**Background**

A shipyard welds stiffeners and frames into open hull sections by hand. Welders are scarce, and each long stiffener is welded one side at a time, which pulls it out of line. The yard wants a gantry welding robot with two six-axis arms hanging over the section. Six machines a year are planned for this and similar yards.

**Goals**

- Reach, from above and with either torch, the seams of a section up to 9 m long, 9 m wide and 2 m high.
- Weld both sides of a stiffener at the same time, at 300 A per torch without pause.
- Find a section that the crane has set down up to 100 mm out of place, then keep the arc within 0.5 mm of the seam.
- Cross the section in either direction within 25 s, and raise the arms from their lowest position within 10 s.
- Carry 8 kg of tool on each arm, on an ISO 9409-1-50-4-M6 flange.

**Constraints**

- Floor space is 18 m along the section and 16 m across it, with 9 m under the crane hook.
- The installed machine may weigh 22 t. The hall crane lifts 8 t.
- The hall supplies 400 V three-phase, 70 kW continuous, compressed air at 6 bar and shielding gas.
- The air carries grinding dust and spatter; electrical equipment is to be IP54.
- Nothing that is raised may come down when power or air fails.
- People walk beside the machine and service it at height; access is to follow ISO 14122-3.
- The maker builds special machines. It has machining, fabrication, forming, heat-treatment and assembly shops that handle stock in 6 m lengths, and regular suppliers of forgings, castings, mouldings, extrusions, gears and catalogue drives.

---

**What a nine-metre section asks for**

The arms must travel about 9 m both ways and drop to the floor, then rise clear of a 2 m section. I give them 10 m along the floor, 9 m across and 2 m of lift; limit switches act 50 mm before each buffer. Each arm reaches 1,440 mm from its upright axis to its wrist, which covers the rest.

The taxing cases are the ram at mid-girder, the ram beside a leg, and an arm stretched level.

**A bridge on two legs**

A column with a 9 m boom would leave one side open. With the 2 t of ram and carriage at its tip, a boom of my girder's section sags nearly 7 mm (FL³/3EI). Carried on two legs 11.1 m apart, the same girder sags 0.8 mm (FL³/48EI). The ladders leave 10.1 m clear between them.

Two separate rams would let the arms work far apart, but would double the lifting drives, guides and clamps. Both torches work on one stiffener, so they share one ram. Their mount sets them 800 mm apart, one seat 460 mm above the other.

A telescopic ram would save headroom. A rigid one tops out at about 8.1 m with its hoses, so it fits under 9 m and avoids a second set of guides.

**A girder that must not twist**

The ram hangs 817 mm in front of the girder's middle; with the carriage, that is a torque of about 15 kN m. An I-section of the same plate has almost no torsional stiffness: J is about 1.6 × 10⁶ mm⁴ before warping, against 5.2 × 10⁹ for a closed box. The box twists about 0.1 mrad, or 0.5 mm at a torch near the floor.

It is S355, 12.7 mm thick, with twelve diaphragms. Plate of twice that thickness would add 3.7 t and break the mass limit.

**Twelve metres from six-metre stock**

The girder's long members are sawn halves, butt-welded. I don't mill the girder or the ram. Their guide rails and racks are aligned by laser and bedded in 3 mm of steel-filled resin, which takes up weld distortion. Shoulder bars behind both girder guides and the lifting rack take side load.

The carriage and the arm mount are small enough to stress-relieve and mill after welding, with 1 mm allowed on the seats. Other plates are sawn or profile-cut, and most holes are drilled, in jigs or in line after welding.

**Trucks that follow their own rails**

About 14 t travels. Reaching 0.5 m/s in one second takes 7 kN, plus 1.4 kN of rolling drag at 1 %. Two driven wheels at 34 kN each and 0.12 friction give only 8.2 kN, which leaves nothing for dust on the rail or an uneven load, so each truck has a pinion in a floor rack.

A 3 kW motor through 25:1 gives 5.3 kN rated and 12.5 kN peak per truck. With the carriage at the far end, the truck there carries about 9 t and asks 5.4 kN while accelerating, which the peak covers.

Each pinion must stay in mesh with its own rack, so four side rollers guide each truck on its planed rail, and the wheels float 0.75 mm each way. The worst wheel carries about 50 kN at rest; its 60 mm C45 axle bends at 43 MPa (25 kN × 36.5 mm at each end). Wheels and axles are turned.

**Across and up**

Across, 2 t needs 1 kN plus friction; a 2 kW motor through 20:1 gives 3.4 kN. Two size 45 profile rails, one on the girder's front and one on top, hold the carriage. The ram's overhang from the top rail puts about 18 kN on the front pair of blocks (16 kN × 405/356).

The ram with its load weighs about 16 kN. A 7.5 kW motor through 35:1 gives 21 kN rated and 28 kN peak. That peak is 1,430 N m at the pinion, against the gearbox's 1,900.

**A load that must not fall**

The motor's 48 N m brake holds about 33 kN at the rack, but a broken pinion would bypass it. Four spring-applied clamps therefore grip the ram's own rails with 36.8 kN, 2.3 times its weight. Air holds them open, through a valve that vents when power fails. A pinion that breaks while the ram travels would leave them open, so a sprung measuring wheel on the carriage reads the ram's own speed, and the safety PLC vents the valve when that strays from the motor's. How far the ram then drops, and whether the clamps stand braking it, are to be tested. Every arm motor has a spring brake.

**The arms**

Stretched level with 8 kg, an arm asks about 570 N m at the shoulder (58 kg m, estimated). The 2 kW motor and 121:1 cycloidal reducer give 600. The actual torch and sensor weigh about 3 kg, which brings this to 500. The turning axis has the same drive and no gravity load; about 80 kg m² accelerates at 7.5 rad/s².

The elbow needs about 170 N m and has 245. With the tool's centre 100 mm ahead of the flange and 80 mm off its axis, the last three joints need about 20, 20 and 6 N m, against 47, 21 and 11. They use strain wave units, 50:1.

Base, swivel and upper arm are cast iron for stiffness, close to the shoulder where mass costs least torque. Elbow and wrist castings are A356. Twelve of each a year is too few for dies, and milling from solid would turn most of the metal into chips. Sand casting asks for 1.5° draft, cores for the motor rooms, and machined seats wherever a reducer or motor sits.

The fifth joint's motor lies across the wrist housing, 165 mm behind its axis, and drives through a toothed belt. On the axis it would stand at least 105 mm out, where the belt cover stands 42. The two wrist covers are sintered nylon: shaped lids in small numbers, without a mould.

**Finding the seam**

Three laser scanners on a 3.7 m beam sweep the section as the gantry travels. Each torch has a seam sensor looking 30 mm ahead of the arc, which can correct the slow sag and twist worked out above.

**Cables and hoses**

Sources, controllers and the gantry cabinet ride on a deck at the far truck, so one floor chain brings mains, air and gas. Cables climb the far back post. The welding hose packs climb the far front post, which they share only with the safety devices' leads; in the ram's chain they take the outer lanes. An 8 m chain feeds the ram and a 6.25 m chain the carriage. The arm harness runs outside the castings, where it can be replaced.

Motors, gearing, guides, torches, sensors, sources and controllers are bought.

**Putting it up**

Girder, legs and trucks welded as one portal would be a 10 t lift. Bolted and dowelled, the heaviest lift is the girder at about 5.7 t.

The beds are levelled and grouted, then come trucks, legs, girder, access, guides and carriage. The ram is lowered in from above; its cap then stands at 8.35 m, leaving 650 mm for slings. The mount and complete arms follow, each arm on one round and one diamond pin. Hatches, hand ports and end covers give access for service.

**Check against the brief**

- **Section size:** met for reach. With the ram at its upper limit switch, the lower shoulder joint stands at 2,780 mm; clearing 2 m with folded arms and hanging hoses, and the torch angles in tight corners, are to be tested.
- **Both sides at once:** met for stiffeners along the girder; those along the rails are to be tested. The arms cannot work at distant places.
- **300 A without pause:** met between changes of the 15 kg wire spools; the sources give 360 A.
- **Finding the section, and 0.5 mm at the arc:** to be tested.
- **Crossing and lifting times:** met, about 21 s for the longest stroke and 7 s for the lift.
- **8 kg and flange:** the flange is met; the 8 kg isn't shown. For a tool centred as above, the estimate leaves only about 5 % of rated torque spare at the shoulder and the fifth joint. The arm's parts have to be weighed, and if they are heavier, those joints need larger drives.
- **Floor and height:** met, about 15.6 × 14.3 m and 8.1 m high.
- **Mass and lift:** met by estimate, 19 t and 5.7 t.
- **70 kW:** met, about 63 kW with both sources at 360 A and all motors at rated power (23 kW of arc, 27 kW of motors, the rest losses). Welding at 500 A while every axis works would exceed it, so the controls must bar that.
- **IP54:** the gantry cabinet is rated so; the whole is to be tested. The sources, arm controllers and wire feeders have no rating in the model, and welding sources are commonly IP23. Their makers must supply IP54, or they need housings.
- **No fall:** met by calculation for the ram when power or air fails; its clamps and the arms' brakes are to be tested.
- **People beside it:** not shown. Guards at both ends of each truck and buttons on the legs stop the gantry, which takes 250 mm from full speed at 0.5 m/s². But the deck reaches 0.8 m beyond the far truck's front and 0.6 m beyond its back. Whether the guards' 3 m fields cover it in time has to be worked out; if they don't, the deck needs its own.
- **ISO 14122-3:** missed. The rails of landings, deck and platform reach 1,100 mm, with knee rails at mid-height; at 320 mm these would leave over 700 mm open under the handrail, where 500 is allowed. But the girder fence is only 720, and the platform and the deck have open sides. Work on the girder needs a harness on its lifeline. Before release, the girder's rails must rise to 1,100 mm, and rails must close every open side of deck, platform and girder, the girder's rear edge included, with self-closing gates at the ladders and at a step to the deck; on the deck's inner side they fill only the gaps between the cabinets, whose doors must open. The platform must move clear of the carriage's drives, which sweep over its inner edge at the far end, and the rails' clearance from both chains has to be worked out. The model doesn't have these changes yet.

Three weak spots remain. At the near end the ram chain overhangs the girder by about 1.3 m and droops; it needs a trough beyond the girder's end. At the far end, with the ram lowest, it just touches the carriage chain; the two must get separate lanes. The torch hoses bend tightly, to a radius of about 80 to 90 mm, and programs must not wind them round the wrist; if the hose maker's smallest radius is larger, they must be rerouted with a wider bow.

design.py (build123d, millimetres) builds the pieces and their assembly, and ends with product, the parts list, where each made piece names the folder of its shop programs. Part 1 of 7:

FILE: design.py
"""Shipbuilding gantry welding robot: three linear axes carry two hanging six-axis arms.

x runs along the girder (the machine's Y axis), y along the floor rails (its X axis), z up.
"""
import functools
import math
from collections import defaultdict, namedtuple
from contextlib import contextmanager

from build123d import *


# ---------------------------------------------------------------- stock, materials, finishes
T2, T3, T5, T6, T8, T10, T13, T19, T25 = 1.52, 3.04, 4.76, 6.35, 7.94, 9.53, 12.7, 19.05, 25.4  # inch plate
S355, S235, DC01, C45 = "structural steel S355", "mild steel S235", "steel DC01", "steel C45"
IRON, A356, AL6061 = "cast iron", "aluminium A356", "aluminium 6061-T6"
GREY, ORANGE, BLACK, RED = "#b4bcb6 paint", "#e2531a paint", "#17171a paint", "#a3141f plastic"
BLUE, OLIVE, STEEL, DARK = "#2d3a8c paint", "#55563f paint", "steel", "blackened steel"
PITCH = {3: 0.5, 4: 0.7, 5: 0.8, 6: 1, 8: 1.25, 10: 1.5, 12: 1.75, 16: 2, 20: 2.5, 24: 3}  # ISO 261 coarse
CLEAR = {3: 3.4, 4: 4.5, 5: 5.5, 6: 6.6, 8: 9, 10: 11, 12: 13.5, 16: 17.5, 20: 22, 24: 26}  # ISO 273 medium
CAP_HEAD = {3: (5.5, 2.5), 4: (7, 3), 5: (8.5, 4), 6: (10, 5), 8: (13, 6), 10: (16, 8), 12: (18, 10), 16: (24, 14)}  # ISO 4762
PLAY, PRESS, LEAD_IN = 0.1, 0.025, 0.5  # off every pilot's diameter; off every pressed bore; chamfer at their mouths
RACK_COUNTERBORE, MESH_GAP = 9, 0.2  # racks and pinions are drawn to their pitch lines
RACK_PITCH = 125  # of a rack's holes; X and Y use every second one, and only those are drawn
RACK_DOWEL, DOWEL_OVER = 8, 0.012  # dowels are m6, in holes that are reamed through both pieces once these are set
SEAT_CUT = 1  # milled off a seat after welding
EDGE_BREAK = 0.3  # ground off the cut edges that a hand meets
# The rails, racks and flanges of the girder and the ram are aligned by laser and bedded in steel-filled resin
BEDDING, SHOULDER_BAR = 3, (T19, T10)

# ---------------------------------------------------------------- track
GAUGE, X_TRAVEL = 11100, 10000
TRACK_Y = 1000  # the track's middle, behind the gantry's
X_RANGE = (TRACK_Y - X_TRAVEL / 2, TRACK_Y + X_TRAVEL / 2)
BED_W, BED_LEN = 431.8, 5000
ANCHORS = [(x, y) for x in (-182, 182) for y in (650, 1900, 3100, 4350)]  # across and along each bed
GROUT, ANCHOR_HOLE = T25, 28  # each bed is levelled on its screws, lined up in its anchor holes and grouted
LEVELLERS = [(x, y) for x in (-182, 182) for y in (550, BED_LEN / 2, BED_LEN - 550)]
RAIL_H, RAIL_FOOT, RAIL_HEAD, RAIL_WEB, RAIL_TOE, RAIL_LEN = 152, 132, 70, 16, 14, 13900  # 50 kg/m rail
RAIL_SCREWS = [(x, y) for x in (-52, 52) for y in range(600, BED_LEN, 950)]  # on each bed
RAIL_TOP = GROUT + T25 + RAIL_H
RACK_BAR_X, RACK_BAR_W, RACK_BAR_H = 110, 38.1, 69.85
Rack = namedtuple("Rack", "wide high hole pinion")  # high: back to pitch line; hole: back to screws
RACK_M3, RACK_M4, RACK_Z = Rack(29, 26, 9, 70.03), Rack(39, 35, 12, 84.88), Rack(39, 35, 12, 101.86)  # helical; pinions of 22, 20 and 24 teeth
X_RACK_FROM, X_RACK_LEN = -3375, 10250
STOP_POST, STOP_POST_H, BUFFER_Z = 152.4, 380, 300
BIG_BUFFER, BUFFER = 100, 80  # as long as they are wide; rails and racks run on for their stroke
CAM_H, CAM_LEN, CAM_LEAD = {"X": 114.3, "Y": 50.8, "Z": 44.45}, 120, 50  # cams pass 4 to 7 under their switches, from 50 before the buffers

# ---------------------------------------------------------------- trucks
TRUCK_LEN, TRUCK_W, TRUCK_WEB, TRUCK_INSIDE, TRUCK_FLANGE, TRUCK_Z = 3200, 508, 279.4, 381, 101.6, GROUT + 184
TRUCK_TOP = TRUCK_Z + T13 + TRUCK_WEB + T25
TRUCK_RIB, TRUCK_RIBS = 44.45, (-1514, -1084, -627, 0, 627, 1084, 1514)
WHEEL_D, WHEEL_W, WHEEL_Y, WHEEL_BAY = 270, 100, 1275, 510
WHEEL_Z = RAIL_TOP + WHEEL_D / 2
AXLE_D, WHEEL_BEARING_D, WHEEL_BEARING_W = 60, 110, 34  # bearing BS2-2212-2RS
CHEEK_GAP, CHEEK_BORE, AXLE_FLANGE, AXLE_FLANGE_T, AXLE_PCD = 120, 60.325, 88.5, 12, 73
WHEEL_FLOAT = 0.75  # each way between the cheeks, which stand as welded; the side rollers guide
HATCH, HATCH_HOLE, HATCH_SCREWS = 170, 90, 140
NOSE_LEN, NOSE_FROM, NOSE_TO, BUMPER_W, BUMPER_H = 270, -140, 320, 203.2, 152.4
ROLLER_D, ROLLER_W, ROLLER_COLLAR, ROLLER_BORE = 62, 29, 28, 28.18  # track roller KRE 62; its collar sets it by 1 each way
# Each truck follows its own planed rail, so that its pinion keeps its mesh; the legs give 1 mm of gauge for 1.3 kN
ROLLER_X = (RAIL_HEAD + ROLLER_D) / 2 + PLAY
SCRAPER_GAP, SCRAPER_SCREWS = 0.25, [(78, RAIL_TOP + 58), (78, RAIL_TOP + 108)]
X_PINION = RACK_BAR_X + RACK_M4.high + RACK_M4.pinion / 2
BUMPER_Y = TRUCK_LEN / 2 + T13 + NOSE_LEN
NOSE_Y, PINION_GUARD, X_SWITCH = BUMPER_Y - NOSE_LEN / 2, (152.4, 135), (-114, 75)

# ---------------------------------------------------------------- legs
POST_W, POST_D, POST_R, LEAN = 406.4, 203.2, 25, 10.5
HEAD_Z, POST_TOP_Y = 4295, 226
FOOT_Z = TRUCK_TOP + T25
TIE, LOW_TIE_Z, HIGH_TIE_Z = 203.2, 1745, 2905
FOOT_LEN, FOOT_Y, FOOT_GUSSET_H, FOOT_GUSSET_X = 620, 990, 320, 160
FOOT_BOLTS = [(x, y) for x in (-226, 226) for y in (-265, 160, 265)]
LEG_DOWEL, FOOT_DOWEL, HEAD_DOWELS = 16, (226, -150), [(-373, 468), (253, -468)]
HEAD_OUT, HEAD_STEP, HEAD_IN, HEAD_HALF, HEAD_NECK = 450, 338, 480, 508, 385  # from the leg's middle
HEAD_BOLTS = [(x, y) for x in range(-415, 300, 142) for y in (-468, 468)]
HEAD_STUDS = [(x, y) for x in (-405, 440) for y in (-340, -100, 100, 340)]
SIDE_GUSSET, SIDE_GUSSETS, FRONT_GUSSET_H, FRONT_GUSSET_X, CROTCH_H = (240, 260), (205, 275), 390, 125, 230
POST_PORT, BACK_PORTS = 90, (1970, 3130)
FRONT_PORTS, CABLE_PORT, WIDE_PORT, POST_ENTRY = (1500, 3130), 90, 127, 300
STOP_BUTTON_Z = 1300

# ---------------------------------------------------------------- girder
GIRDER_LEN, GIRDER_W, WEB_H, BOTTOM_W, TOP_W = 12000, 800, 685.8, 812.8, 882.65
HALF = GIRDER_LEN / 2 - T13  # long members are butt-welded from halves that the saw takes
GIRDER_Z = HEAD_Z + T19 + T25
WEB_Z = GIRDER_Z + T13 + WEB_H / 2
GIRDER_TOP = GIRDER_Z + WEB_H + 2 * T13
FRONT = -GIRDER_W / 2
TOP_Y = (BOTTOM_W - TOP_W) / 2
DIAPHRAGMS, MANHOLE, STIFFENER = range(-5500, 5501, 1000), 420, 63.5
END_COVER, END_COVER_SCREWS = (590, 370), (530, 310)  # high and wide
END_OPENING = (520, 280)
END_GUSSETS, END_GUSSET = range(-344, 300, 142), (88, 270, 70)  # along; out, high, toe
LIP_W, LIP_H, LIP_LEN, GUARD_H = 76.2, 63.5, 5060, 50.8
GUIDE_W, GUIDE_H, BLOCK_W, BLOCK_LEN, BLOCK_H, BLOCK_SCREWS = 45, 38, 86, 139, 70, 60  # size 45 profile rail, ISO 12090-1
GUIDE_PITCH = 105
PAD_W, PAD_LEN, LOW_PAD_FROM, TOP_PAD_FROM = 101.6, 4830, -4560, -4715
PAD_SCREWS = range(GUIDE_PITCH // 2, PAD_LEN, GUIDE_PITCH)
LOW_GUIDE_Z, TOP_GUIDE_Y = 4750, -412
Y_RACK_FROM, Y_RACK_LEN, RACK_PAD_W, RACK_PAD_LEN = -5000, 10375, 38.1, 5250
RACK_PAD_SCREWS, RACK_DOWELS = [RACK_PITCH / 2 + x for x in range(0, RACK_PAD_LEN, 2 * RACK_PITCH)], range(625, 5000, 1000)
Y_RACK_SCREWS, Y_RACK_DOWELS = ([x0 + x for x0 in (0, RACK_PAD_LEN) for x in holes] for holes in (RACK_PAD_SCREWS, RACK_DOWELS))
LIP_Z = GIRDER_TOP - T13 - LIP_H
Y_RACK_TOP, Y_RACK_SEAT = LIP_Z - BEDDING, FRONT - T13 - BEDDING
Y_RANGE, Y_STOP_X, Y_STOP_Z, Y_BUFFER_OUT = (-4295, 4705), 4980, 4645, 50
Y_STOP, Y_STOP_OUT, Y_STOP_PLATE, Y_STOP_SCREWS = 50.8, 88, 101.6, (70, 78)
PUMP_PORT, PUMP_PORT_Z = 32, 4820
TRAY_LEN, TRAY_W, TRAY_LIP, TRAY_R, TRAYS = 1678, 920, 45, 2, range(-4200, 4201, 1680)
TRAY_SCREWS = [(x, y) for x in range(-760, 761, 380) for y in (-355, 355)]
TRAY_HOLE = 7  # ISO 273 coarse for M6: the screws stand up to 1.7 m apart
FENCE_Y, FENCE_H, FENCE_MID, FENCE_BAY, FENCE_POST, FENCES = -85, 720, 520, 1620, 50.8, (-4940, -1560, 1820)
RAILING, BALUSTER, RAILING_WALL, DOUBLER = 38.1, 25.4, 3, 88.9
OUTRIGGER_LEN, OUTRIGGERS = 300, (-60, 170)
LIFELINE_EYE, LIFELINE_X, LIFELINE_Y = (160, 130), (-5050, 4850), 370  # a wire rope for a harness along the open rear edge

# ---------------------------------------------------------------- ladders, platform, deck
LADDER_Y, LADDER_W, LADDER_X = 1220, 580, (-5490, 5270)
LADDER_FOOT, LADDER_LEN, RUNGS = 780, 5340, range(920, 5121, 300)
LADDER_STAYS = ((1770, 3105), (1455, 2750))  # near ladder, far ladder
HOOPS = ((2860, 3940, 5000, 6080), (3300, 3940, 5000, 6080))
HOOP_LEG = 500
LANDING_Z, LANDING_RAILS = GIRDER_TOP - T13 - FENCE_POST, (590, 1088)  # ISO 14122-3
KNEE_RAIL, TOE_BOARD, STRUT_RUN, STRUT_SLOPE = 700, 101.6, 600, 55
SIGN_W, SIGN_H, SIGN_Z = 480, 1470, 2950
PLATFORM_X, PLATFORM_Y, PLATFORM_BACK, PLATFORM_Z = (5180, 5940), -1220, -560, 4590
JOIST_W, JOIST_H, PLATFORM_RAIL_Z = 50.8, 101.6, 5760
PLATFORM_TOP = PLATFORM_Z + JOIST_H + T6
PLATFORM_KNEE_Z, PLATFORM_BRACE, PLATFORM_BRACE_AT, PLATFORM_BRACE_SLOPE = 5280, 530, (-660, 5480), 20
PUMPS = [(5480, -780), (5240, -1300)]
DECK_X, DECK_W, DECK_FROM = 5830, 1100, -2680
DECK_LEN, DECK_BEAM, DECK_BEAM_H, BEARERS = 5120, 101.6, 127, (-1400, -420, 420, 1400)
DECK_Z = TRUCK_TOP - T25 - 20
DECK_TOP = DECK_Z + DECK_BEAM_H + T10
DECK_RAIL_H, DECK_KNEE, DECK_BALUSTERS = 1062, 580, range(-2630, 2400, 295)
Unit = namedtuple("Unit", "x y z screw")  # a bought box with two ears along y; z stands off its seat
SOURCE, CONTROLLER, CABINET = Unit(706, 300, 760, 8), Unit(558, 792, 960, 8), Unit(558, 792, 620, 12)
PUMP, STOP_BOX, LIMIT_SWITCH = Unit(150, 130, 330, 6), Unit(72, 72, 60, 5), Unit(40, 60, 40, 5)
FEEDER, SPOOL, HOSE_BOX = Unit(250, 200, 160, 6), Unit(330, 330, 130, 6), Unit(200, 130, 200, 6)
SCANNER, BASE_BOX = Unit(130, 155, 170, 6), Unit(64, 150, 80, 5)
SERVO_DRIVE, CONTROL_UNIT = Unit(100, 250, 200, 5), Unit(160, 120, 125, 5)
RESISTOR, NET_SWITCH, SAFETY_MAT, TRACK_GUARD = Unit(240, 560, 120, 6), Unit(60, 160, 40, 5), Unit(560, 440, 14, 6), Unit(100, 110, 110, 6)
RESISTOR_Z, NET_SWITCH_X, MAT_Y, TRACK_GUARD_AT, DOOR_BUTTON_AT, PLATFORM_BUTTON_Z = 400, -600, 800, (-160, 430), (30, 120), 5550
EAR, EAR_T = 24, 4
SPEED_SENSOR, SPEED_SENSOR_AT, SPEED_WHEEL = Unit(90, 64, 30, 5), (90, 4560), 60  # on the carriage, beside the path of the Z cams
DECK_UNITS = {"sources": (SOURCE, [(6310, 540), (6310, -1160)]), "controllers": (CONTROLLER, [(6240, 1790), (6240, -2080)])}
DRIVE_SPOTS, CONTROL_SPOTS = [(u, 430) for u in (-210, -50, 110, 270)], [(u, 180) for u in (-190, 30, 250)]

# ---------------------------------------------------------------- cable ways
WAY_X, TRUNK_X, DECK_EARTH = GAUGE / 2 + 80, DECK_X + DECK_W - 205, (6600, -2530)
CLEAT, CLEAT_Z, DECK_CLEATS, GIRDER_CLEATS = Unit(40, 130, 148, 8), 80, (-700, 250), range(-4400, 4401, 2200)
WELD_D, WELD_LANES, WELD_Y, WELD_CLEAT, SIDE_WAY = 32, {"low": -22, "high": 22}, 20, Unit(40, 50, 100, 8), 32
# diameter and place of each other cable and hose in the bundle
TRUNK = {"low power": (20, 0, 24), "high power": (20, 0, -24), "low signal": (10, 31, 18), "high signal": (10, 18, 22), "bond": (12, -18, 0),
         "scanners": (12, -36.5, 0), "Y power": (14, -19, -23), "Z power": (14, 19, -23), "near X power": (14, -19, 23), "Y encoder": (8, 35, 6), "Z encoder": (8, 35, -6),
         "near X encoder": (8, -32, -15), "carriage": (8, -32, 15), "air": (8, -14, 36), "near stop": (8, 0, 0), "far stop": (8, 18, 0), "pumps": (6, 0, 39),
         "far X power": (14, -28, 44), "far X encoder": (8, 28, 40)}
IN_LEG = [name for name in TRUNK if not name.startswith("far X")]
IN_RAM = {"low weld": (WELD_D, -38, -19), "high weld": (WELD_D, -38, 19), "low power": (20, 6, 24), "high power": (20, 6, -24),
          "low signal": (10, 42, 18), "high signal": (10, 42, -18), "scanners": (12, 46, 0)}
TO_NEAR_LEG = [name for name in TRUNK if name.startswith("near")]
# the row in the cabinet's back wall: diameter and place
ENTRY_SIZES = ({name: TRUNK[name][0] for name in TRUNK if not name.startswith(("low", "high", "air", "bond"))}
               | {"X switch": 6, "resistor": 10, "link 0": 10, "link 1": 10, **{f"supply {k}": 18 for k in range(4)}, "earth": 10, "mains": 36})
ENTRIES, ENTRY_Z = {name: (d, 30 * k - 330) for k, (name, d) in enumerate(ENTRY_SIZES.items())}, 50
LEAD_PITCH, PUMP_PITCH = 22, 9
CHAIN_D, CHAIN_LANES, CHAIN_END, CHAIN_END_SCREWS = 66, (-75, -25, 25, 75), 80, (50, 70)
CHAIN_FIXED, TOW_Y, TOW_FIXED, TOW_END, FLOOR_CHAIN_X, FLOOR_CHAIN_END = -2100, -265, 1400, 220, TRUNK_X + 35, DECK_FROM + 20  # where the chains meet their brackets
CHAIN_FOOT, GIRDER_EARTH = (100, 176), (0, 76)
GLIDE_W, GLIDE_H, GLIDE_LEN, GLIDE_RAMP, GLIDE_SLOPE, GLIDE_R = 230, 140, 1510, 150, 15, 10  # each half of the glide between the chains' fixed ends
GLIDE_AT, GLIDE_FOOT, GLIDE_FEET = ((CHAIN_FIXED + TOW_FIXED) / 2, -235), 101.6, (-1805, -750, 250, 1010)

# ---------------------------------------------------------------- carriage and ram
CARRIAGE_X = -90
CARRIAGE_BACK = FRONT - T25 - BEDDING - BLOCK_H + SEAT_CUT
CARRIAGE_FRONT = CARRIAGE_BACK - T25
CARRIAGE_LEFT, CARRIAGE_RIGHT, CARRIAGE_Z = -520, 390, 4440
CARRIAGE_TOP = GIRDER_TOP + T25 + BLOCK_H + 2 * BEDDING
SADDLE_FROM, SADDLE_W = -330, 165.1
LOW_BLOCKS, TOP_BLOCKS, Z_GUIDE_X, Z_BLOCKS, FALL_CLAMPS = (-45, 320), (-200, 200), 200, (4530, 5060), (4700, 4890)
BLOCK_SEAT = 100
Y_STRIKER, Y_STRIKERS = (82.55, 86), [s * (Y_STOP_X - BUFFER) - end - CARRIAGE_X for s, end in zip((-1, 1), Y_RANGE)]
Y_DRIVE, Y_DRIVE_EAR = (525, Y_RACK_TOP - RACK_M3.high - RACK_M3.pinion / 2), (640, 4805)
TERMINAL_BOX, TERMINAL_BOX_AT = Unit(190, 400, 200, 6), (-415, 4670)
TOW_POST, TOW_POSTS, TOW_SHELF = 230, [(-295, -390), (110, -390)], (-450, -420, 300, -160)
DISTRIBUTOR, DISTRIBUTOR_AT, TOW_EARTH = Unit(40, 90, 60, 5), (-170, -385), (-425, -400)
TOW_Z = CARRIAGE_TOP + T25 + TOW_POST
RAM_INSIDE, RAM_D, RAM_Z, RAM_LEN = 571.5, 406.4, 3665, 3475
RAM_SIDE = RAM_INSIDE / 2 + T8
Z_GUIDE_Y = CARRIAGE_FRONT + SEAT_CUT - BLOCK_H
RAM_BACK = Z_GUIDE_Y - BEDDING - T19
RAM_Y = RAM_BACK - RAM_D / 2
RAM_TOP = RAM_Z + RAM_LEN
RAM_DUCT, RAM_STRAP = 240, 152.4
RAM_EARTHS, RAM_BOND = [(-270, 185), (270, -185)], (160, RAM_TOP - 60)  # earth screws under the foot and on the left side
Z_RANGE, Z_PAD_W, Z_GUIDE_FROM, Z_GUIDE_LEN = (-1550, 450), 76.2, 3930, 2835
Z_GUIDE_SCREWS = range(52, Z_GUIDE_LEN, GUIDE_PITCH)
Z_RACK_FROM, Z_RACK_LEN, Z_RACK_DOWELS, Z_RACK_PAD_W = 4720, 2250, (125, 1125, 2125), 69.85
Z_RACK_SCREWS = [RACK_PITCH / 2 + z for z in range(0, Z_RACK_LEN, RACK_PITCH)]
Z_RACK_X, Z_RACK_Y = RAM_SIDE + T13 + BEDDING, RAM_BACK - 4 - RACK_Z.high
Z_DRIVE, Z_GUSSET, Z_RIB = (Z_RACK_Y + RACK_Z.high + RACK_Z.pinion / 2, 5290), 245, 200
Z_STOP, Z_STOP_AT, Z_LUG = 76.2, (-770, 5040), 50.8
Z_LUGS = [Z_STOP_AT[1] + s * (Z_STOP / 4 + BUFFER + Z_LUG / 2) - end for s, end in zip((1, -1), Z_RANGE)]
RAM_BULKHEADS = [5600, *(z + s * (Z_LUG - T6) / 2 - T6 / 2 for z in Z_LUGS for s in (-1, 1))]  # a pair backs each lug
CARRIER, CARRIER_H, CARRIER_LEN = 203.2, 254, 1750
BEAM_W, BEAM_H, BEAM_LEN, BEAM_Z = 101.6, 254, 3700, 3975
SCANNERS, SCANNER_Z, SLOT_PLATES = (-1710, 0, 1710), 3985, (-1050, -470, 640, 1240)
CHAIN_Y, CHAIN_ARM_Z, CHAIN_ARM_W, CHAIN_ARM_X = -242, 7200, 180, -310
CHAIN_ARM, CHAIN_ARM_BEND, CHAIN_ARM_R = (370, 190, 330), 55, 16  # its three straights
CHAIN_SHELF, SHELF_X = (420, 230), -470
HOSE_BOW, HOSE_BOW_D, HOSE_BOW_AT, HOSE_BOW_RISE = ((90, 85), (870, 48)), 15.875, (-890, 7375), 65  # radius and angle of its two bends
BOW_X, BOW_Z, BOW_PLATE, BOW_SCREWS, BOW_POST, BOW_BRACE, BOW_BRACE_SLOPE = 240, 7010, (88.9, 160), (62, 120), 300, 210, 25

# ---------------------------------------------------------------- twin mount
MOUNT_YAW, MOUNT_GAP, MOUNT_FLANGE = 30, 228.6, (460, 480)
MOUNT_TOP, MOUNT_WINDOW = RAM_Z - 2 * T25 - BEDDING, (0, 3450, 180)
MOUNT_SCREWS = [(s * x, s * 160) for s in (-1, 1) for x in (-190, -60, 70)]
MOUNT_DOWEL, MOUNT_DOWELS, BASE_DOWELS = 12, [(-125, 160), (125, -160)], [(-145, -160), (145, 160)]
BASE_PIN_LEN, BASE_PIN_OUT, DIAMOND_LAND = 40, 16, 2.5  # each arm stands on one round and one diamond pin
DIAMOND_OVER = 0.024  # its shank is p6, pressed into an H7 hole
ARM_SPACING, LOW_SEAT, HIGH_SEAT, ARM_SEAT = 800, 2780, 3240, (440, 380)
MOUNT_END = ARM_SPACING / 2 + ARM_SEAT[0] / 2
MOUNT_SHOULDER, SPOOL_Z, FEEDER_Z, SIDE_SPOOL, SIDE_FEEDER = 3330, 3030, 2730, (-330, 3260), (-470, 2945)

# ---------------------------------------------------------------- arms
SHOULDER_OUT, SHOULDER_UP, UPPER_ARM, ELBOW_UP, FOREARM, FLANGE_OUT = 160, 400, 610, 115, 660, 120
ARM_RANGES = ((-170, 170), (-185, 65), (-122, 178), (-165, 165), (-140, 140), (-350, 350))
POSES = {"low": (152, -70, 57, -50, 20, -20), "high": (131, -100, 105, 63, -109, 173)}
DRAFT, BLEND, CROWN = math.tan(math.radians(1.5)), 8, 100  # of castings: between bodies, and over the parting
Motor = namedtuple("Motor", "frame long pilot pcd screw flange shaft shaft_len")
MOTOR_7KW, MOTOR_3KW = Motor(180, 280, 114.3, 200, 12, 18, 35, 70), Motor(130, 230, 110, 145, 8, 12, 24, 55)
MOTOR_2KW, MOTOR_1KW = Motor(100, 200, 95, 115, 8, 8, 19, 55), Motor(100, 170, 95, 115, 8, 8, 19, 55)
MOTOR_400W, MOTOR_200W = Motor(60, 125, 50, 70, 4, 6, 14, 30), Motor(60, 105, 50, 70, 4, 6, 11, 30)
MOTOR_100W = Motor(40, 98, 30, 46, 3, 5, 8, 25)
# z = 0 is the seat of the case's flange; the spigot lies behind it, the output face at z = face
Reducer = namedtuple("Reducer", "d pcd screw count spigot back flange body body_end out face out_pcd out_screw out_count bore")
RV60 = Reducer(183, 169, 8, 8, 150, 12, 24, 152, 44, 130, 58, 96, 12, 6, 34)  # every second case screw
RV25 = Reducer(133, 122, 6, 8, 108, 10, 22, 108, 40, 94, 52, 68, 10, 6, 34)
WAVE25 = Reducer(107, 96, 5, 6, 67, 6, 26, 84, 42, 63, 48, 47, 8, 4, 26)
WAVE17 = Reducer(79, 71, 4, 6, 48, 4, 18, 63, 31, 40, 35, 28, 5, 4, 18)
# z = 0 is the seat of the flange, whose slots run along y, toward the rack
Gearbox = namedtuple("Gearbox", "body long flange flange_t screw screws dowel shaft end_screw washer")
SIZE_140, SIZE_180 = Gearbox(130, 177, (200, 141), 20, 12, (170, 100), 10, 40, 16, (50, 6)), Gearbox(160, 210, (260, 182), 25, 16, (224, 130), 12, 55, 20, (68, 8))
GEARBOX_NOSE, GEARBOX_SHOULDER, GEARBOX_REACH, HUB_PROUD = 18, 20, 100, 0.5
MESH_SET, JACK_LUG, JACK_GAP, JACK_Z = 2, (38.1, 31.75), 8, 12  # a jack screw sets each mesh by 2 either way; then the flange is dowelled
BASE_FOOT, BASE_FOOT_T, BASE_BOLTS, BASE_D, BASE_TOP, BASE_RIM = (420, 363), 20, (360, 310), 260, 170, 204
BASE_FIXTURE = (220, 320)  # holes that hold the base on the mill
BASE_EARTH, SWIVEL_CLIP_Z, ELBOW_CLIP_X = (-50, 163), 268, 60
A1_STOP_R, A1_STOP_Z, A1_STOP_RIB, A1_BUFFER = 155, 216, 16, (30, 25)  # a buffer under the swivel meets the base's rib at 171.5 degrees either way
A1_STOP_LUG, A1_LUG_Z = (48, 26), A1_STOP_Z + 11  # the lug that carries it
GREASE_PORTS, A1_GREASE_Z, GREASE_PLUG = [(-60, 0), (60, 0)], 247, 8  # each cycloidal reducer is filled through one port and drained through another
MARK_D, MARK_DEPTH = 4, 4  # mastering holes: a two-pin gauge enters both links of a joint at 0, -90, 90, 0, 0 and 0 degrees
BASE_BOX_X, RECESS = -172, 4  # RECESS: how deep a reducer's output sits in its link
A1_SEAT = BASE_TOP - RECESS + RV60.face
A1_PLATE_T, SKIRT_Z, DRUM_TOP, SWIVEL_R, ELBOW_R = 34, 209, 285, 105, 82
LINK_Y, SKIRT_Y, MOTOR_Y = 108, 103, -60  # across the arm: upper arm's inner face, barrels' rims, motor faces
A2_SEAT, A3_SEAT = LINK_Y + RECESS - RV60.face, LINK_Y + RECESS - RV25.face
LINK_T, LINK_FLOOR, LINK_WALL = 84, 22, 8
Hub = namedtuple("Hub", "x d mouth cap reducer")
SHOULDER_HUB, ELBOW_HUB = Hub(0, 200, 120, 152, RV60), Hub(UPPER_ARM, 164, 90, 122, RV25)
SHANK = ((40, 78, 35), (170, 64, 34), (330, 53, 32), (470, 52, 32), (580, 60, 34))  # along, half width, half thickness
SHANK_HOLES = [(x, 0) for x in (170, 270, 380, 470)]  # they hold the arm on the mill
SHANK_CLIPS = [(240, 0, 75.1), (400, 0, 73.7)]  # on the shank's outer face
A4_MOTOR_X, A4_SEAT, A4_RIM, A4_R = -95, 192, 230, 64
PAD_X, PAD_Z, PAD_D, PAD_SQUARE = 165, 195, 76, 36
HOSE_BOX_X = 290
TUBE_FROM, TUBE_TO, TUBE_FLANGE, TUBE_PCD, TUBE_SPIGOT, TUBE_BORE = A4_SEAT + WAVE25.face - RECESS, 400, 120, 106, 72, 62
WRIST_HALF, FORK_HALF, FORK_THROAT, FORK_R, WRIST_R = 62, 49, -115, 47, 56
BELT_SPAN, PULLEY_D, BELT_W, BELT_Y, MOTOR_POCKET = 165, 28.65, 9, 88, 86  # HTD 420-3M on 30 teeth
A5_PLATE_SCREWS, A5_SLOT = [(-50, 0), (50, 0)], (9, 4.8)
COVER_SCREWS = [(x, s * y) for x, y in ((-28, 39), (-98, 34), (-214, 33)) for s in (-1, 1)]  # the first pair's bosses join the side wall and hold the nose down
BELT_COVER_H, SIDE_COVER_H, COVER_WALL = 42, 23, 2.5
A5_SEAT = WRIST_HALF + WAVE17.flange
BODY_HALF, BODY_R, BODY_REAR, A6_MOTOR_X, A6_PLATE_T = 47, 45, -55, 55, 15
TRUNNION_D, TRUNNION_BORE, TRUNNION_PILOT, TRUNNION_PCD, WRIST_BEARING_D, WRIST_BEARING_W = 25, 18, 44, 54, 42, 9  # bearing 61905
TOOL_D, TOOL_PCD, TOOL_PILOT, TOOL_DOWEL, TOOL_T = 63, 50, (31.5, 6), 6, 17  # ISO 9409-1-50-4-M6
CRASH_BOX_LEN, TORCH_STRAIGHT, TORCH_BEND, TORCH_R, TORCH_TIP, UNION_NUT = 100, 90, 45, 80, 85, (30, 12)
HOLDER_AT, HOLDER_TILT, HOLDER_D, HOLDER_LEN, TORCH_BODY_D, TORCH_BODY = (-62, 0, 85), 15, 54, 36, 40, (-75, 55)  # the body's ends, from the holder's middle
STICK_OUT, LOOK_AHEAD, STAND_OFF, SENSOR_LEAN = 15, 30, 110, 10  # the seam sensor looks at the work 30 ahead of the arc


# ================================================================ features that the pieces share
MAKERS, OPEN = {}, []
UP, DOWN = (Align.CENTER, Align.CENTER, Align.MIN), (Align.CENTER, Align.CENTER, Align.MAX)
Drilled = namedtuple("Drilled", "at along d depth thread thread_depth through reamed", defaults=[False])
Seat = namedtuple("Seat", "plane face steps pilot")


def piece(name, **entry):
    """Names a piece, and keeps the stock, holes, seats and threads that its function draws."""
    def register(draw):
        @functools.cache
        @functools.wraps(draw)
        def make():
            OPEN.append(make)
            shape = draw()
            OPEN.pop()
            return shape
        make.name, make.entry, make.holes, make.seats, make.threads = name, entry, [], [], []
        MAKERS[name] = make
        return make
    return register


def made(name, material=S355, finish=GREY):
    return piece(name, folder=name.lower().replace(" ", "_"), material=material, finish=finish)


def bought(name, what, finish, kg, material="steel"):
    return piece(name, bought=what, finish=finish, material=material, grams=round(kg * 1000))


def face(origin, out, across=None):
    """The plane of a face, its z pointing out of the metal."""
    return Plane(origin, across or ((0, 1, 0) if abs(Vector(out).normalized().X) > 0.9 else (1, 0, 0)), out)


def above(z):
    return Plane.XY.offset(z)


def below(z=0):
    return face((0, 0, z), (0, 0, -1))


def circle(pcd, count, centre=(0, 0)):
    turns = [math.radians((k + 0.5) * 360 / count) for k in range(count)]
    return [(centre[0] + pcd / 2 * math.cos(a), centre[1] + pcd / 2 * math.sin(a)) for a in turns]


def corners(wide, high=None, centre=(0, 0)):
    return [(centre[0] + i * wide / 2, centre[1] + j * (high or wide) / 2) for i in (-1, 1) for j in (-1, 1)]


def ears(unit, centre=(0, 0), turn=0):
    """Where the two screws of a bought box lie."""
    reach, a = unit.y / 2 + EAR / 2 + 2, math.radians(turn)
    return [(centre[0] - s * reach * math.sin(a), centre[1] + s * reach * math.cos(a)) for s in (-1, 1)]


def thread(size, start, end, male=False, fine=None):
    OPEN[-1].threads.append({"male": male, "d": size, "pitch": fine or PITCH[size], "from": list(start), "to": list(end)})


def sink(plane, points, d, depth):
    with Locations(*[plane.location * Pos(*p) for p in points]):
        Cylinder(d / 2, depth, align=DOWN, mode=Mode.SUBTRACT)


def drill(plane, points, d, depth, reamed=False):
    """Plain holes through a wall of that depth."""
    sink(plane, points, d, depth)
    OPEN[-1].holes += [Drilled(plane.from_local_coords(p), -plane.z_dir, d, depth, 0, 0, True, reamed) for p in points]


def tap(plane, points, size, depth, blind=False):
    """Tapped holes; a blind one is drilled three pitches deeper and ends in the drill's point."""
    core, full = round(size - PITCH[size] + 0.01, 1), depth + 3 * PITCH[size] * blind
    sink(plane, points, size, depth)
    if blind:
        sink(plane, points, core, full)
        with Locations(*[plane.location * Pos(*p, -full) for p in points]):
            Cone(0, core / 2, 0.3 * core, align=DOWN, mode=Mode.SUBTRACT)
    for p in points:
        mouth = plane.from_local_coords(p)
        OPEN[-1].holes.append(Drilled(mouth, -plane.z_dir, core, full, size, depth, not blind))
        thread(size, mouth, mouth - plane.z_dir * depth)


def seat(plane, face_d, *steps, pilot=-1):
    """A machined face of a casting with its stepped bore, (diameter, depth) from the mouth in; one step is a pilot with a lead-in."""
    for d, depth in steps:
        sink(plane, [(0, 0)], d, depth)
    mouths = [(d, depth) for (d, _), (_, depth) in zip(steps, [(0, 0), *steps])]
    if steps:
        d, depth = mouths[pilot]
        with Locations(plane.offset(-depth)):
            Cone(d / 2, d / 2 + LEAD_IN, LEAD_IN, align=DOWN, mode=Mode.SUBTRACT)
    OPEN[-1].seats.append(Seat(plane, face_d, steps, mouths[pilot] if steps else None))


def flat(w, h):
    return {"type": "rect", "w": w, "h": h}


def tube(w, h, wall, r=None):
    return {"type": "box", "w": w, "h": h, "wall": wall, "r": r or 2 * wall}


RAILING_TUBE, BALUSTER_TUBE = tube(RAILING, RAILING, RAILING_WALL), tube(BALUSTER, BALUSTER, RAILING_WALL)
STAY_TUBE, JOIST_TUBE = tube(FENCE_POST, FENCE_POST, 3), tube(JOIST_W, JOIST_H, T5)


def stock(section, length, mitres=(0, 0)):
    """A sawn length along z from 0; a mitre moves its end by tan(angle) * x."""
    with BuildSketch(mode=Mode.PRIVATE) as outline:
        if section["type"] == "rect":
            Rectangle(section["w"], section["h"])
        elif section["type"] == "box":
            RectangleRounded(section["w"], section["h"], section["r"])
            RectangleRounded(section["w"] - 2 * section["wall"], section["h"] - 2 * section["wall"], section["r"] - section["wall"], mode=Mode.SUBTRACT)
        elif section["type"] == "angle":
            Rectangle(section["w"], section["wall"], align=Align.MIN)
            Rectangle(section["wall"], section["h"], align=Align.MIN)
        else:
            Circle(section["d"] / 2)
            Circle(section["d"] / 2 - section["wall"], mode=Mode.SUBTRACT)
    spare = 100 * any(mitres)
    extrude(Pos(0, 0, -spare) * outline.sketch, length + 2 * spare)
    if spare:
        split(bisect_by=Plane.XY.rotated((0, -mitres[0], 0)), keep=Keep.TOP)
        split(bisect_by=Plane(Pos(0, 0, length) * Rot(0, -mitres[1], 0)), keep=Keep.BOTTOM)
    OPEN[-1].stock = (section, length, mitres)


def bar(section, length, mitres=(0, 0)):
    with BuildPart() as part:
        stock(section, length, mitres)
    return part.part


def broad(thick):
    """The -y face of a sawn length: points on it are (across, along)."""
    return Plane.XZ.offset(thick / 2)


def blank(outline, thick, windows=()):
    """A plate cut to an outline, with round windows (x, y, diameter), standing on z = 0."""
    with BuildSketch(mode=Mode.PRIVATE) as cut:
        with BuildLine():
            Polyline(*outline, close=True)
        make_face()
        for x, y, d in windows:
            with Locations((x, y)):
                Circle(d / 2, mode=Mode.SUBTRACT)
    extrude(cut.sketch, thick, dir=(0, 0, 1))
    OPEN[-1].blank = (outline, thick, windows)


def break_edges(part, axis=Axis.Z, hollow=False):
    """Breaks the outline of both faces of a plate, or both ends of a tube; if hollow, the rims of their openings too."""
    first, *_, last = part.faces().sort_by(axis)
    chamfer([edge for end in (first, last) for edge in (end if hollow else end.outer_wire()).edges()], EDGE_BREAK)


def plate(outline, thick, windows=()):
    with BuildPart() as part:
        blank(outline, thick, windows)
    return part.part


def span(x0, y0, x1, y1):
    return [(x0, y0), (x1, y0), (x1, y1), (x0, y1)]


def oblong(wide, high):
    return span(-wide / 2, -high / 2, wide / 2, high / 2)


def spun(profile, plane=Plane.XY, mode=Mode.ADD):
    """Revolves (radius, z) or (radius, z, fillet) points about the plane's z."""
    with BuildSketch(mode=Mode.PRIVATE) as half:
        with BuildLine():
            Polyline(*[p[:2] for p in profile], close=True)
        make_face()
        for r, z, blend in (p for p in profile if len(p) > 2):
            fillet(half.vertices().sort_by_distance((r, z, 0))[0], blend)
    revolve(plane.location * Plane.XZ.location * half.sketch_local, Axis(plane.origin, plane.z_dir), mode=mode)


def turned(outside, inside=()):
    """A lathe piece from its outer and inner contour, both as (diameter, z) with z rising."""
    back = list(inside)[::-1] or [(0, outside[-1][1]), (0, outside[0][1])]
    spun([(d / 2, z) for d, z in [*outside, *back]])
    OPEN[-1].contours = (outside, inside)


def disc(d, z0, z1, at=(0, 0), mode=Mode.ADD):
    with Locations((*at, min(z0, z1))):
        Cylinder(d / 2, abs(z1 - z0), align=UP, mode=mode)


def ring(outer, inner, wide):
    with BuildPart() as part:
        disc(outer, 0, wide)
        disc(inner, 0, wide, mode=Mode.SUBTRACT)
    return part.part


def keyed(d, z0, z1, mode=Mode.ADD):
    """A shaft end with its DIN 6885 key, or the bore that takes one."""
    wide, proud = {8: (3, 1.2), 11: (4, 1.5), 14: (5, 2), 19: (6, 2.5), 24: (8, 3), 35: (10, 3), 40: (12, 3), 55: (16, 4)}[d]
    play = 0.02 * (mode == Mode.ADD)
    disc(d - play, z0, z1, mode=mode)
    with Locations((0, 0, z0)):
        Box(d / 2 + proud - play, wide - play, z1 - z0, align=(Align.MIN, Align.CENTER, Align.MIN), mode=mode)


def yawed(points, angle, centre=(0, 0)):
    c, s = math.cos(math.radians(angle)), math.sin(math.radians(angle))
    return [(centre[0] + x * c - y * s, centre[1] + x * s + y * c) for x, y in points]


def gearbox_dowels(box):
    return [(s * box.screws[0] / 2, 0) for s in (-1, 1)]


def gearbox_window(box, centre):
    return (*centre, box.body + 2 * MESH_SET + 2)


def gearbox_holes(box, centre, turn):
    tap(above(T25), yawed(corners(*box.screws), turn, centre), box.screw, T25)
    drill(above(T25), yawed(gearbox_dowels(box), turn, centre), box.dowel, T25, reamed=True)


def resin(name, kg):
    return bought(name, f"steel-filled epoxy levelling resin, {kg} kg for the {name.lower()}", "#4a4c50 plastic", kg, "epoxy")


def bedding(wide, length, holes, d, shouldered=False):
    """Resin under a rail or rack, along z with its top on y = 0; it also fills the gap to a shoulder on the -x side."""
    with BuildPart() as part:
        Box(wide, BEDDING, length, align=(Align.CENTER, Align.MAX, Align.MIN))
        if shouldered:
            with Locations((-wide / 2, -BEDDING, 0)):
                Box(BEDDING, SHOULDER_BAR[1], length, align=(Align.MAX, Align.MIN, Align.MIN))
        sink(broad(2 * BEDDING), holes, d, BEDDING)
    return part.part


def post_y(z):
    """The middle of a leaning post at that height."""
    return POST_TOP_Y + (HEAD_Z - z) * math.tan(math.radians(LEAN))


POST_HALF = POST_D / 2 / math.cos(math.radians(LEAN))  # half a post, measured level


def up_post(z):
    return (z - FOOT_Z) / math.cos(math.radians(LEAN))


# ================================================================ track
BEDS = [(k - 1.5) * BED_LEN for k in range(3)]
RACK_BAR_SCREWS = [RACK_PITCH / 2 + y for y in range(0, BED_LEN, 2 * RACK_PITCH)]
X_RACK_SCREWS, X_RACK_DOWELS = ([y0 + y - X_RACK_FROM for y0 in BEDS for y in holes if 0 < y0 + y - X_RACK_FROM < X_RACK_LEN] for holes in (RACK_BAR_SCREWS, RACK_DOWELS))


@made("Track bed", finish=BLACK)
def make_track_bed():
    with BuildPart() as part:
        stock(flat(BED_W, T25), BED_LEN)
        drill(broad(T25), ANCHORS, ANCHOR_HOLE, T25)
        tap(broad(T25), LEVELLERS, 16, T25)
        tap(broad(T25), [(-x, y) for x, y in RAIL_SCREWS], 12, T25)
    return part.part


@bought("Grout", "non-shrink cement grout, 55 l under each bed", "#8c8c88 paint", 115, "concrete")
def make_grout():
    with BuildPart() as part:
        block((0, BED_LEN / 2, -GROUT / 2), (BED_W, BED_LEN - 2 * GROUT, GROUT))  # it stops short of the beds' butt welds
        sink(Plane.XY, ANCHORS, CLEAR[20], GROUT)
        sink(Plane.XY, LEVELLERS, CLEAR[16], GROUT)
    return part.part


@made("Rack bar", finish=BLACK)
def make_rack_bar():
    with BuildPart() as part:
        stock(flat(RACK_BAR_W, RACK_BAR_H), BED_LEN)
        top, row = face((0, RACK_BAR_H / 2, 0), (0, 1, 0), (-1, 0, 0)), RACK_M4.hole - RACK_BAR_W / 2
        tap(top, [(row, y) for y in RACK_BAR_SCREWS], 8, 16, blind=True)
        drill(top, [(row, y) for y in RACK_DOWELS], RACK_DOWEL, RACK_BAR_H, reamed=True)
    return part.part


@made("Stop post", finish=BLACK)
def make_stop_post():
    with BuildPart() as part:
        stock(tube(STOP_POST, STOP_POST, T13), STOP_POST_H)
        break_edges(part, hollow=True)
        tap(broad(STOP_POST), [(0, BUFFER_Z - T25)], 12, T13)
    return part.part


@bought("Floor rail", "rail 50 kg/m, flash-welded to 13.9 m, head planed on top and sides to 70 h9, foot drilled", DARK, 715)
def make_floor_rail():
    with BuildPart() as part:
        with BuildSketch():
            Polygon((0, 0), (RAIL_FOOT / 2, 0), (RAIL_FOOT / 2, RAIL_TOE), (40, RAIL_TOE), (RAIL_WEB / 2, 28), (RAIL_WEB / 2, 108),
                    (RAIL_HEAD / 2, 118), (RAIL_HEAD / 2, RAIL_H - 5), (RAIL_HEAD / 2 - 5, RAIL_H), (0, RAIL_H), align=None)
            mirror(about=Plane.YZ)
        extrude(amount=RAIL_LEN / 2, both=True)
        sink(broad(0), [(-x, y0 + y) for y0 in BEDS for x, y in RAIL_SCREWS], CLEAR[12], RAIL_TOE)
    return part.part


def rack(size, length, screws, dowels):
    """Its back on y = 0 and one side on x = 0; counterbored for M8."""
    with BuildPart() as part:
        Box(size.wide, size.high - MESH_GAP, length, align=Align.MIN)
        plane, points = Plane.YZ.offset(size.wide), [(size.hole, z) for z in screws]
        sink(plane, points, CLEAR[8], size.wide)
        sink(plane, points, 15, RACK_COUNTERBORE)
        sink(plane, [(size.hole, z) for z in dowels], RACK_DOWEL, size.wide)
    return part.part


X_RACK_SET = "rack and pinion set, helical module 4, 20 teeth, hardened, 2 m racks butted"
Y_RACK_SET = "rack and pinion set, helical module 3, 22 teeth, hardened, 2 m racks butted"
Z_RACK_SET = "rack and pinion set, helical module 4, 24 teeth, hardened and ground"


@bought("X rack", X_RACK_SET, DARK, 118)
def make_x_rack():
    return rack(RACK_M4, X_RACK_LEN, X_RACK_SCREWS, X_RACK_DOWELS)


def buffer(d):
    with BuildPart() as part:
        spun([(0, -12), (6, -12), (6, 0), (d / 2, 0), (d / 2, d, d / 6), (0, d)])
        thread(12, (0, 0, 0), (0, 0, -12), male=True)
    return part.part


@bought("Track buffer", "polyurethane crane buffer 100 x 100, M12 stud", "black rubber", 0.7, "polyurethane")
def make_track_buffer():
    return buffer(BIG_BUFFER)


@bought("Buffer", "polyurethane crane buffer 80 x 80, M12 stud", "#8a7d3c plastic", 0.4, "polyurethane")
def make_buffer():
    return buffer(BUFFER)


# ================================================================ trucks
TRUCK_MID = TRUCK_Z + T13 + TRUCK_WEB / 2
HATCHES = [(WHEEL_Z - TRUCK_MID, TRUCK_LEN / 2 + s * WHEEL_Y) for s in (-1, 1)]


@made("Truck top")
def make_truck_top():
    with BuildPart() as part:
        stock(flat(TRUCK_W, T25), TRUCK_LEN)
        tap(broad(T25), [(x, TRUCK_LEN / 2 + s * (FOOT_Y + y)) for s in (-1, 1) for x, y in FOOT_BOLTS], 24, T25)
        drill(broad(T25), [(-s * FOOT_DOWEL[0], TRUCK_LEN / 2 + s * (FOOT_Y + FOOT_DOWEL[1])) for s in (-1, 1)], LEG_DOWEL, T25, reamed=True)
    return part.part


@made("Truck web")
def make_truck_web():
    return bar(flat(T13, TRUCK_WEB), TRUCK_LEN)


@made("Truck hatch web")
def make_truck_hatch_web():
    with BuildPart() as part:
        stock(flat(T13, TRUCK_WEB), TRUCK_LEN)
        drill(Plane.YZ.offset(T13 / 2), HATCHES, HATCH_HOLE, T13)
        tap(Plane.YZ.offset(T13 / 2), [p for hatch in HATCHES for p in corners(HATCH_SCREWS, centre=hatch)], 6, T13)
    return part.part


@made("Truck flange")
def make_truck_flange():
    return bar(flat(TRUCK_FLANGE, T13), TRUCK_LEN)


@made("Truck rib")
def make_truck_rib():
    return bar(flat(TRUCK_RIB, T13), TRUCK_WEB)


@made("Truck bulkhead")
def make_truck_bulkhead():
    return bar(flat(TRUCK_INSIDE, T13), TRUCK_WEB)


@made("Truck end")
def make_truck_end():
    with BuildPart() as part:
        stock(flat(TRUCK_W, T13), TRUCK_TOP - TRUCK_Z)
        tap(broad(T13), [(x, z - TRUCK_Z) for x, z in ears(TRACK_GUARD, TRACK_GUARD_AT)], TRACK_GUARD.screw, T13)
    return part.part


@made("Wheel cheek")
def make_wheel_cheek():
    axle = (WHEEL_Z - TRUCK_MID, WHEEL_Y - TRUCK_LEN / 2 + WHEEL_BAY)
    with BuildPart() as part:
        stock(flat(T19, TRUCK_WEB), WHEEL_BAY)
        drill(Plane.YZ.offset(T19 / 2), [axle], CHEEK_BORE, T19)
        tap(Plane.YZ.offset(T19 / 2), [(axle[0], axle[1] + s * AXLE_PCD / 2) for s in (-1, 1)], 6, T19)
    return part.part


@made("Truck nose")
def make_truck_nose():
    with BuildPart() as part:
        blank(span(NOSE_FROM, -NOSE_LEN / 2, NOSE_TO, NOSE_LEN / 2), T25, [gearbox_window(SIZE_140, (X_PINION, 0))])
        break_edges(part)
        drill(above(T25), [(-ROLLER_X, 0), (ROLLER_X, 0)], ROLLER_BORE, T25)
        gearbox_holes(SIZE_140, (X_PINION, 0), 90)
        tap(above(T25), ears(LIMIT_SWITCH, X_SWITCH), LIMIT_SWITCH.screw, T25)
    return part.part

@made("Jack lug")
def make_jack_lug():
    with BuildPart() as part:
        stock(flat(JACK_LUG[0], T19), JACK_LUG[1])
        tap(broad(T19), [(0, JACK_Z)], 12, T19)
    return part.part


@made("Bumper")
def make_bumper():
    with BuildPart() as part:
        stock(flat(BUMPER_W, T19), BUMPER_H)
        tap(broad(T19), [(s * x, z - TRUCK_Z - T25) for s in (-1, 1) for x, z in SCRAPER_SCREWS], 12, T19)
    return part.part


@made("Rail scraper", finish=DARK)
def make_rail_scraper():  # a pair, set to the rail in their oversize holes, clears it and hooks under its head
    side, top, chin = RAIL_HEAD / 2 + SCRAPER_GAP, RAIL_TOP + SCRAPER_GAP, RAIL_TOP - 36
    return plate([(1, top), (side, top), (side, chin), (15, chin - 8), (15, chin - 35), (70, chin - 35), (100, top), (100, top + 132), (56, top + 132), (56, top + 62), (1, top + 37)],
                 T13, [(*p, CLEAR[12]) for p in SCRAPER_SCREWS])


@made("Bumper rib")
def make_bumper_rib():
    return bar(flat(T13, BUMPER_H), NOSE_LEN - T19)


def hatch_lid():
    return plate(oblong(HATCH, HATCH), T3, [(*p, CLEAR[6]) for p in corners(HATCH_SCREWS)])


@made("Axle hatch", DC01, OLIVE)
def make_axle_hatch():
    return hatch_lid()


@made("Wheel", C45, STEEL)
def make_wheel():
    d, w, waist = WHEEL_BEARING_D - 2 * PRESS, WHEEL_BEARING_W, WHEEL_BEARING_D - 10
    with BuildPart() as part:
        turned([(WHEEL_D - 6, 0), (WHEEL_D, 3), (WHEEL_D, WHEEL_W - 3), (WHEEL_D - 6, WHEEL_W)],
               [(d + 2, 0), (d, 1), (d, w), (waist, w), (waist, WHEEL_W - w), (d, WHEEL_W - w), (d, WHEEL_W - 1), (d + 2, WHEEL_W)])
    return part.part


@made("Axle", C45, STEEL)
def make_axle():
    d, long = AXLE_D - 0.06, CHEEK_GAP + 2 * T19 + 2
    with BuildPart() as part:
        turned([(AXLE_FLANGE - 2, -AXLE_FLANGE_T), (AXLE_FLANGE, 1 - AXLE_FLANGE_T), (AXLE_FLANGE, 0), (d, 0), (d, long - 1), (d - 2, long)])
        drill(below(-AXLE_FLANGE_T), [(-AXLE_PCD / 2, 0), (AXLE_PCD / 2, 0)], CLEAR[6], AXLE_FLANGE_T)
    return part.part


def axle_sleeve(wide):
    bore = AXLE_D + 0.5
    with BuildPart() as part:
        turned([(71, 0), (72, 0.5), (72, wide - 0.5), (71, wide)], [(bore + 1, 0), (bore, 0.5), (bore, wide - 0.5), (bore + 1, wide)])
    return part.part


@made("Wheel spacer", C45, STEEL)
def make_wheel_spacer():
    return axle_sleeve((CHEEK_GAP - WHEEL_W) / 2 - WHEEL_FLOAT)


@made("Bearing spacer", C45, STEEL)
def make_bearing_spacer():
    return axle_sleeve(WHEEL_W - 2 * WHEEL_BEARING_W)


WHEEL_BEARING = "sealed spherical roller bearing BS2-2212-2RS, greased for life, 60 x 110 x 34"


@bought("Wheel bearing inner", WHEEL_BEARING, STEEL, 0.55)
def make_wheel_bearing_inner():
    return ring(84.8, AXLE_D, WHEEL_BEARING_W)


@bought("Wheel bearing outer", WHEEL_BEARING, STEEL, 0.75)
def make_wheel_bearing_outer():
    return ring(WHEEL_BEARING_D, 85, WHEEL_BEARING_W)


@bought("Side roller", "eccentric stud track roller KRE 62, M24 x 1.5", STEEL, 0.85)
def make_side_roller():  # its ring turns on the stud; both are one solid, with the collar on centre
    with BuildPart() as part:
        spun([(0, -1 - ROLLER_W), (ROLLER_D / 2, -1 - ROLLER_W), (ROLLER_D / 2, -1), (22, -1), (22, 0), (ROLLER_COLLAR / 2, 0), (ROLLER_COLLAR / 2, 22), (12, 22), (12, 49.5), (0, 49.5)])
        thread(24, (0, 0, 24), (0, 0, 49.5), male=True, fine=1.5)
    return part.part


@bought("Roller nut", "thin nut M24 x 1.5, ISO 8675", DARK, 0.06)
def make_roller_nut():
    with BuildPart() as part:
        hexagon(36, 12)
        disc(24, 0, 12, mode=Mode.SUBTRACT)
        thread(24, (0, 0, 12), (0, 0, 0), fine=1.5)
    return part.part


@made("Pinion guard", S235)
def make_pinion_guard():
    return bar(flat(PINION_GUARD[0], T6), PINION_GUARD[1])


@made("X cam", S235, BLACK)
def make_x_cam():
    return bar(flat(T25, CAM_H["X"]), CAM_LEN)


@made("Y cam", S235)
def make_y_cam():
    return bar(flat(T25, CAM_H["Y"]), CAM_LEN)


@made("Z cam", S235)
def make_z_cam():
    return bar(flat(T25, CAM_H["Z"]), CAM_LEN)


# ================================================================ legs
POST_TUBE, TIE_TUBE = tube(POST_D, POST_W, T10, POST_R), tube(TIE, TIE, T8)


def inner_face(z):
    return face((-POST_D / 2, 0, up_post(z)), (-1, 0, 0))


FRONT_ENTRY = face((0, POST_W / 2, POST_ENTRY), (0, 1, 0), (0, 0, 1))


def hand_ports(heights):
    for z in heights:
        drill(inner_face(z), [(0, 0)], POST_PORT, T10)
        tap(inner_face(z), corners(HATCH_SCREWS), 6, T10)


@made("Front post")
def make_front_post():
    with BuildPart() as part:
        stock(POST_TUBE, up_post(HEAD_Z), (-LEAN, -LEAN))
        side = inner_face(STOP_BUTTON_Z)
        tap(side, ears(STOP_BOX), STOP_BOX.screw, T10)
        drill(side, [(0, 0)], 25, T10)
        hand_ports(FRONT_PORTS)
        drill(FRONT_ENTRY, [(0, 0)], CABLE_PORT, T10)  # cable entry
    return part.part


@made("Back post")
def make_back_post():
    with BuildPart() as part:
        stock(POST_TUBE, up_post(HEAD_Z), (-LEAN, -LEAN))
        hand_ports(BACK_PORTS)
        drill(broad(POST_W), [(0, POST_ENTRY)], CABLE_PORT, T10)  # cable entry
    return part.part


@made("Port cover", DC01)
def make_port_cover():
    return hatch_lid()


@made("Low tie")
def make_low_tie():
    return bar(TIE_TUBE, 2 * (post_y(LOW_TIE_Z) - POST_HALF), (LEAN, -LEAN))


@made("High tie")
def make_high_tie():
    return bar(TIE_TUBE, 2 * (post_y(HIGH_TIE_Z) - POST_HALF), (LEAN, -LEAN))


@made("Foot plate")
def make_foot_plate():
    with BuildPart() as part:
        blank(oblong(TRUCK_W, FOOT_LEN), T25)
        break_edges(part)
        drill(above(T25), FOOT_BOLTS, CLEAR[24], T25)
        drill(above(T25), [FOOT_DOWEL], LEG_DOWEL, T25, reamed=True)
    return part.part


@made("Toe gusset")
def make_toe_gusset():
    root, top, toe = post_y(FOOT_Z) + POST_HALF, post_y(FOOT_Z + FOOT_GUSSET_H) + POST_HALF, FOOT_Y + FOOT_LEN / 2 - 15
    return plate([(root, 0), (toe, 0), (toe, 25), (top + 90, FOOT_GUSSET_H), (top, FOOT_GUSSET_H)], T13)


@made("Heel gusset")
def make_heel_gusset():
    root, top, heel = post_y(FOOT_Z) - POST_HALF, post_y(FOOT_Z + FOOT_GUSSET_H) - POST_HALF, FOOT_Y - FOOT_LEN / 2 + 15
    return plate([(heel, 0), (root, 0), (top, FOOT_GUSSET_H), (top - 25, FOOT_GUSSET_H)], T13)


HEAD_OUTLINE = [(-HEAD_OUT, -HEAD_HALF), (HEAD_STEP, -HEAD_HALF), (HEAD_STEP, -HEAD_NECK), (HEAD_IN, -HEAD_NECK),
                (HEAD_IN, HEAD_NECK), (HEAD_STEP, HEAD_NECK), (HEAD_STEP, HEAD_HALF), (-HEAD_OUT, HEAD_HALF)]
PORT_X = WAY_X - GAUGE / 2  # the cable ways lie outboard of the end diaphragms
HEAD_PORTS = [(-PORT_X, s * POST_TOP_Y, WIDE_PORT) for s in (-1, 1)]  # the cables hang clear of their edges


@made("Head plate")
def make_head_plate():
    with BuildPart() as part:
        blank(HEAD_OUTLINE, T19, HEAD_PORTS)
        break_edges(part)
        drill(above(T19), HEAD_BOLTS, CLEAR[24], T19)
        drill(above(T19), HEAD_STUDS, CLEAR[20], T19)
        drill(above(T19), HEAD_DOWELS, LEG_DOWEL, T19, reamed=True)
    return part.part


@made("Side gusset")
def make_side_gusset():
    out, high = SIDE_GUSSET
    return plate([(0, 0), (0, -high), (25, -high), (out, -25), (out, 0)], T13)


@made("Front gusset")
def make_front_gusset():
    low = post_y(HEAD_Z - FRONT_GUSSET_H) + POST_HALF
    return plate([(POST_TOP_Y + POST_HALF, 0), (low, -FRONT_GUSSET_H), (low + 20, -FRONT_GUSSET_H), (low + 30, 0)], T13)


@made("Crotch plate")
def make_crotch_plate():
    top, low = POST_TOP_Y - POST_HALF, post_y(HEAD_Z - CROTCH_H) - POST_HALF
    return plate([(-top, 0), (-low, -CROTCH_H), (25 - low, -CROTCH_H), (-40, -110), (40, -110), (low - 25, -CROTCH_H), (low, -CROTCH_H), (top, 0)], T13)


# ================================================================ girder
@made("Girder bottom")
def make_girder_bottom():
    with BuildPart() as part:
        stock(flat(BOTTOM_W, T13), HALF)
        tap(broad(T13), [(y, x0 + x) for x0 in TRAYS for x, y in TRAY_SCREWS if x0 + x > 0], 6, T13)
        drill(broad(T13), [(y, GAUGE / 2 - x) for x, y, _ in HEAD_PORTS], CABLE_PORT, T13)
    return part.part


@made("Girder top")
def make_girder_top():
    with BuildPart() as part:
        stock(flat(TOP_W, T13), HALF)
        drill(broad(T13), [(y - TOP_Y, WAY_X) for y in (POST_TOP_Y, WELD_Y)], CABLE_PORT, T13)
    return part.part


@made("Front web")
def make_front_web():
    with BuildPart() as part:
        stock(flat(T13, WEB_H), HALF)
        tap(Plane.YZ.offset(T13 / 2), corners(*Y_STOP_SCREWS[::-1], (Y_STOP_Z - WEB_Z, Y_STOP_X + Y_STOP / 2)), 10, T13)
        drill(Plane.YZ.offset(T13 / 2), [(PUMP_PORT_Z - WEB_Z, WAY_X)], PUMP_PORT, T13)
    return part.part


@made("Back web")
def make_back_web():
    return bar(flat(T13, WEB_H), HALF)


@made("Web stiffener")
def make_web_stiffener():
    return bar({"type": "angle", "w": STIFFENER, "h": STIFFENER, "wall": T6}, HALF - 100)


@made("Diaphragm")
def make_diaphragm():
    w, h, snipe, notch = GIRDER_W / 2 - T13, WEB_H / 2, 30, STIFFENER + 15
    side = [(w - snipe, -h), (w, snipe - h), (w, -notch), (w - notch, -notch), (w - notch, notch), (w, notch), (w, h - snipe), (w - snipe, h)]
    return plate(side + [(-x, -y) for x, y in side], T10, [(0, 0, MANHOLE)])
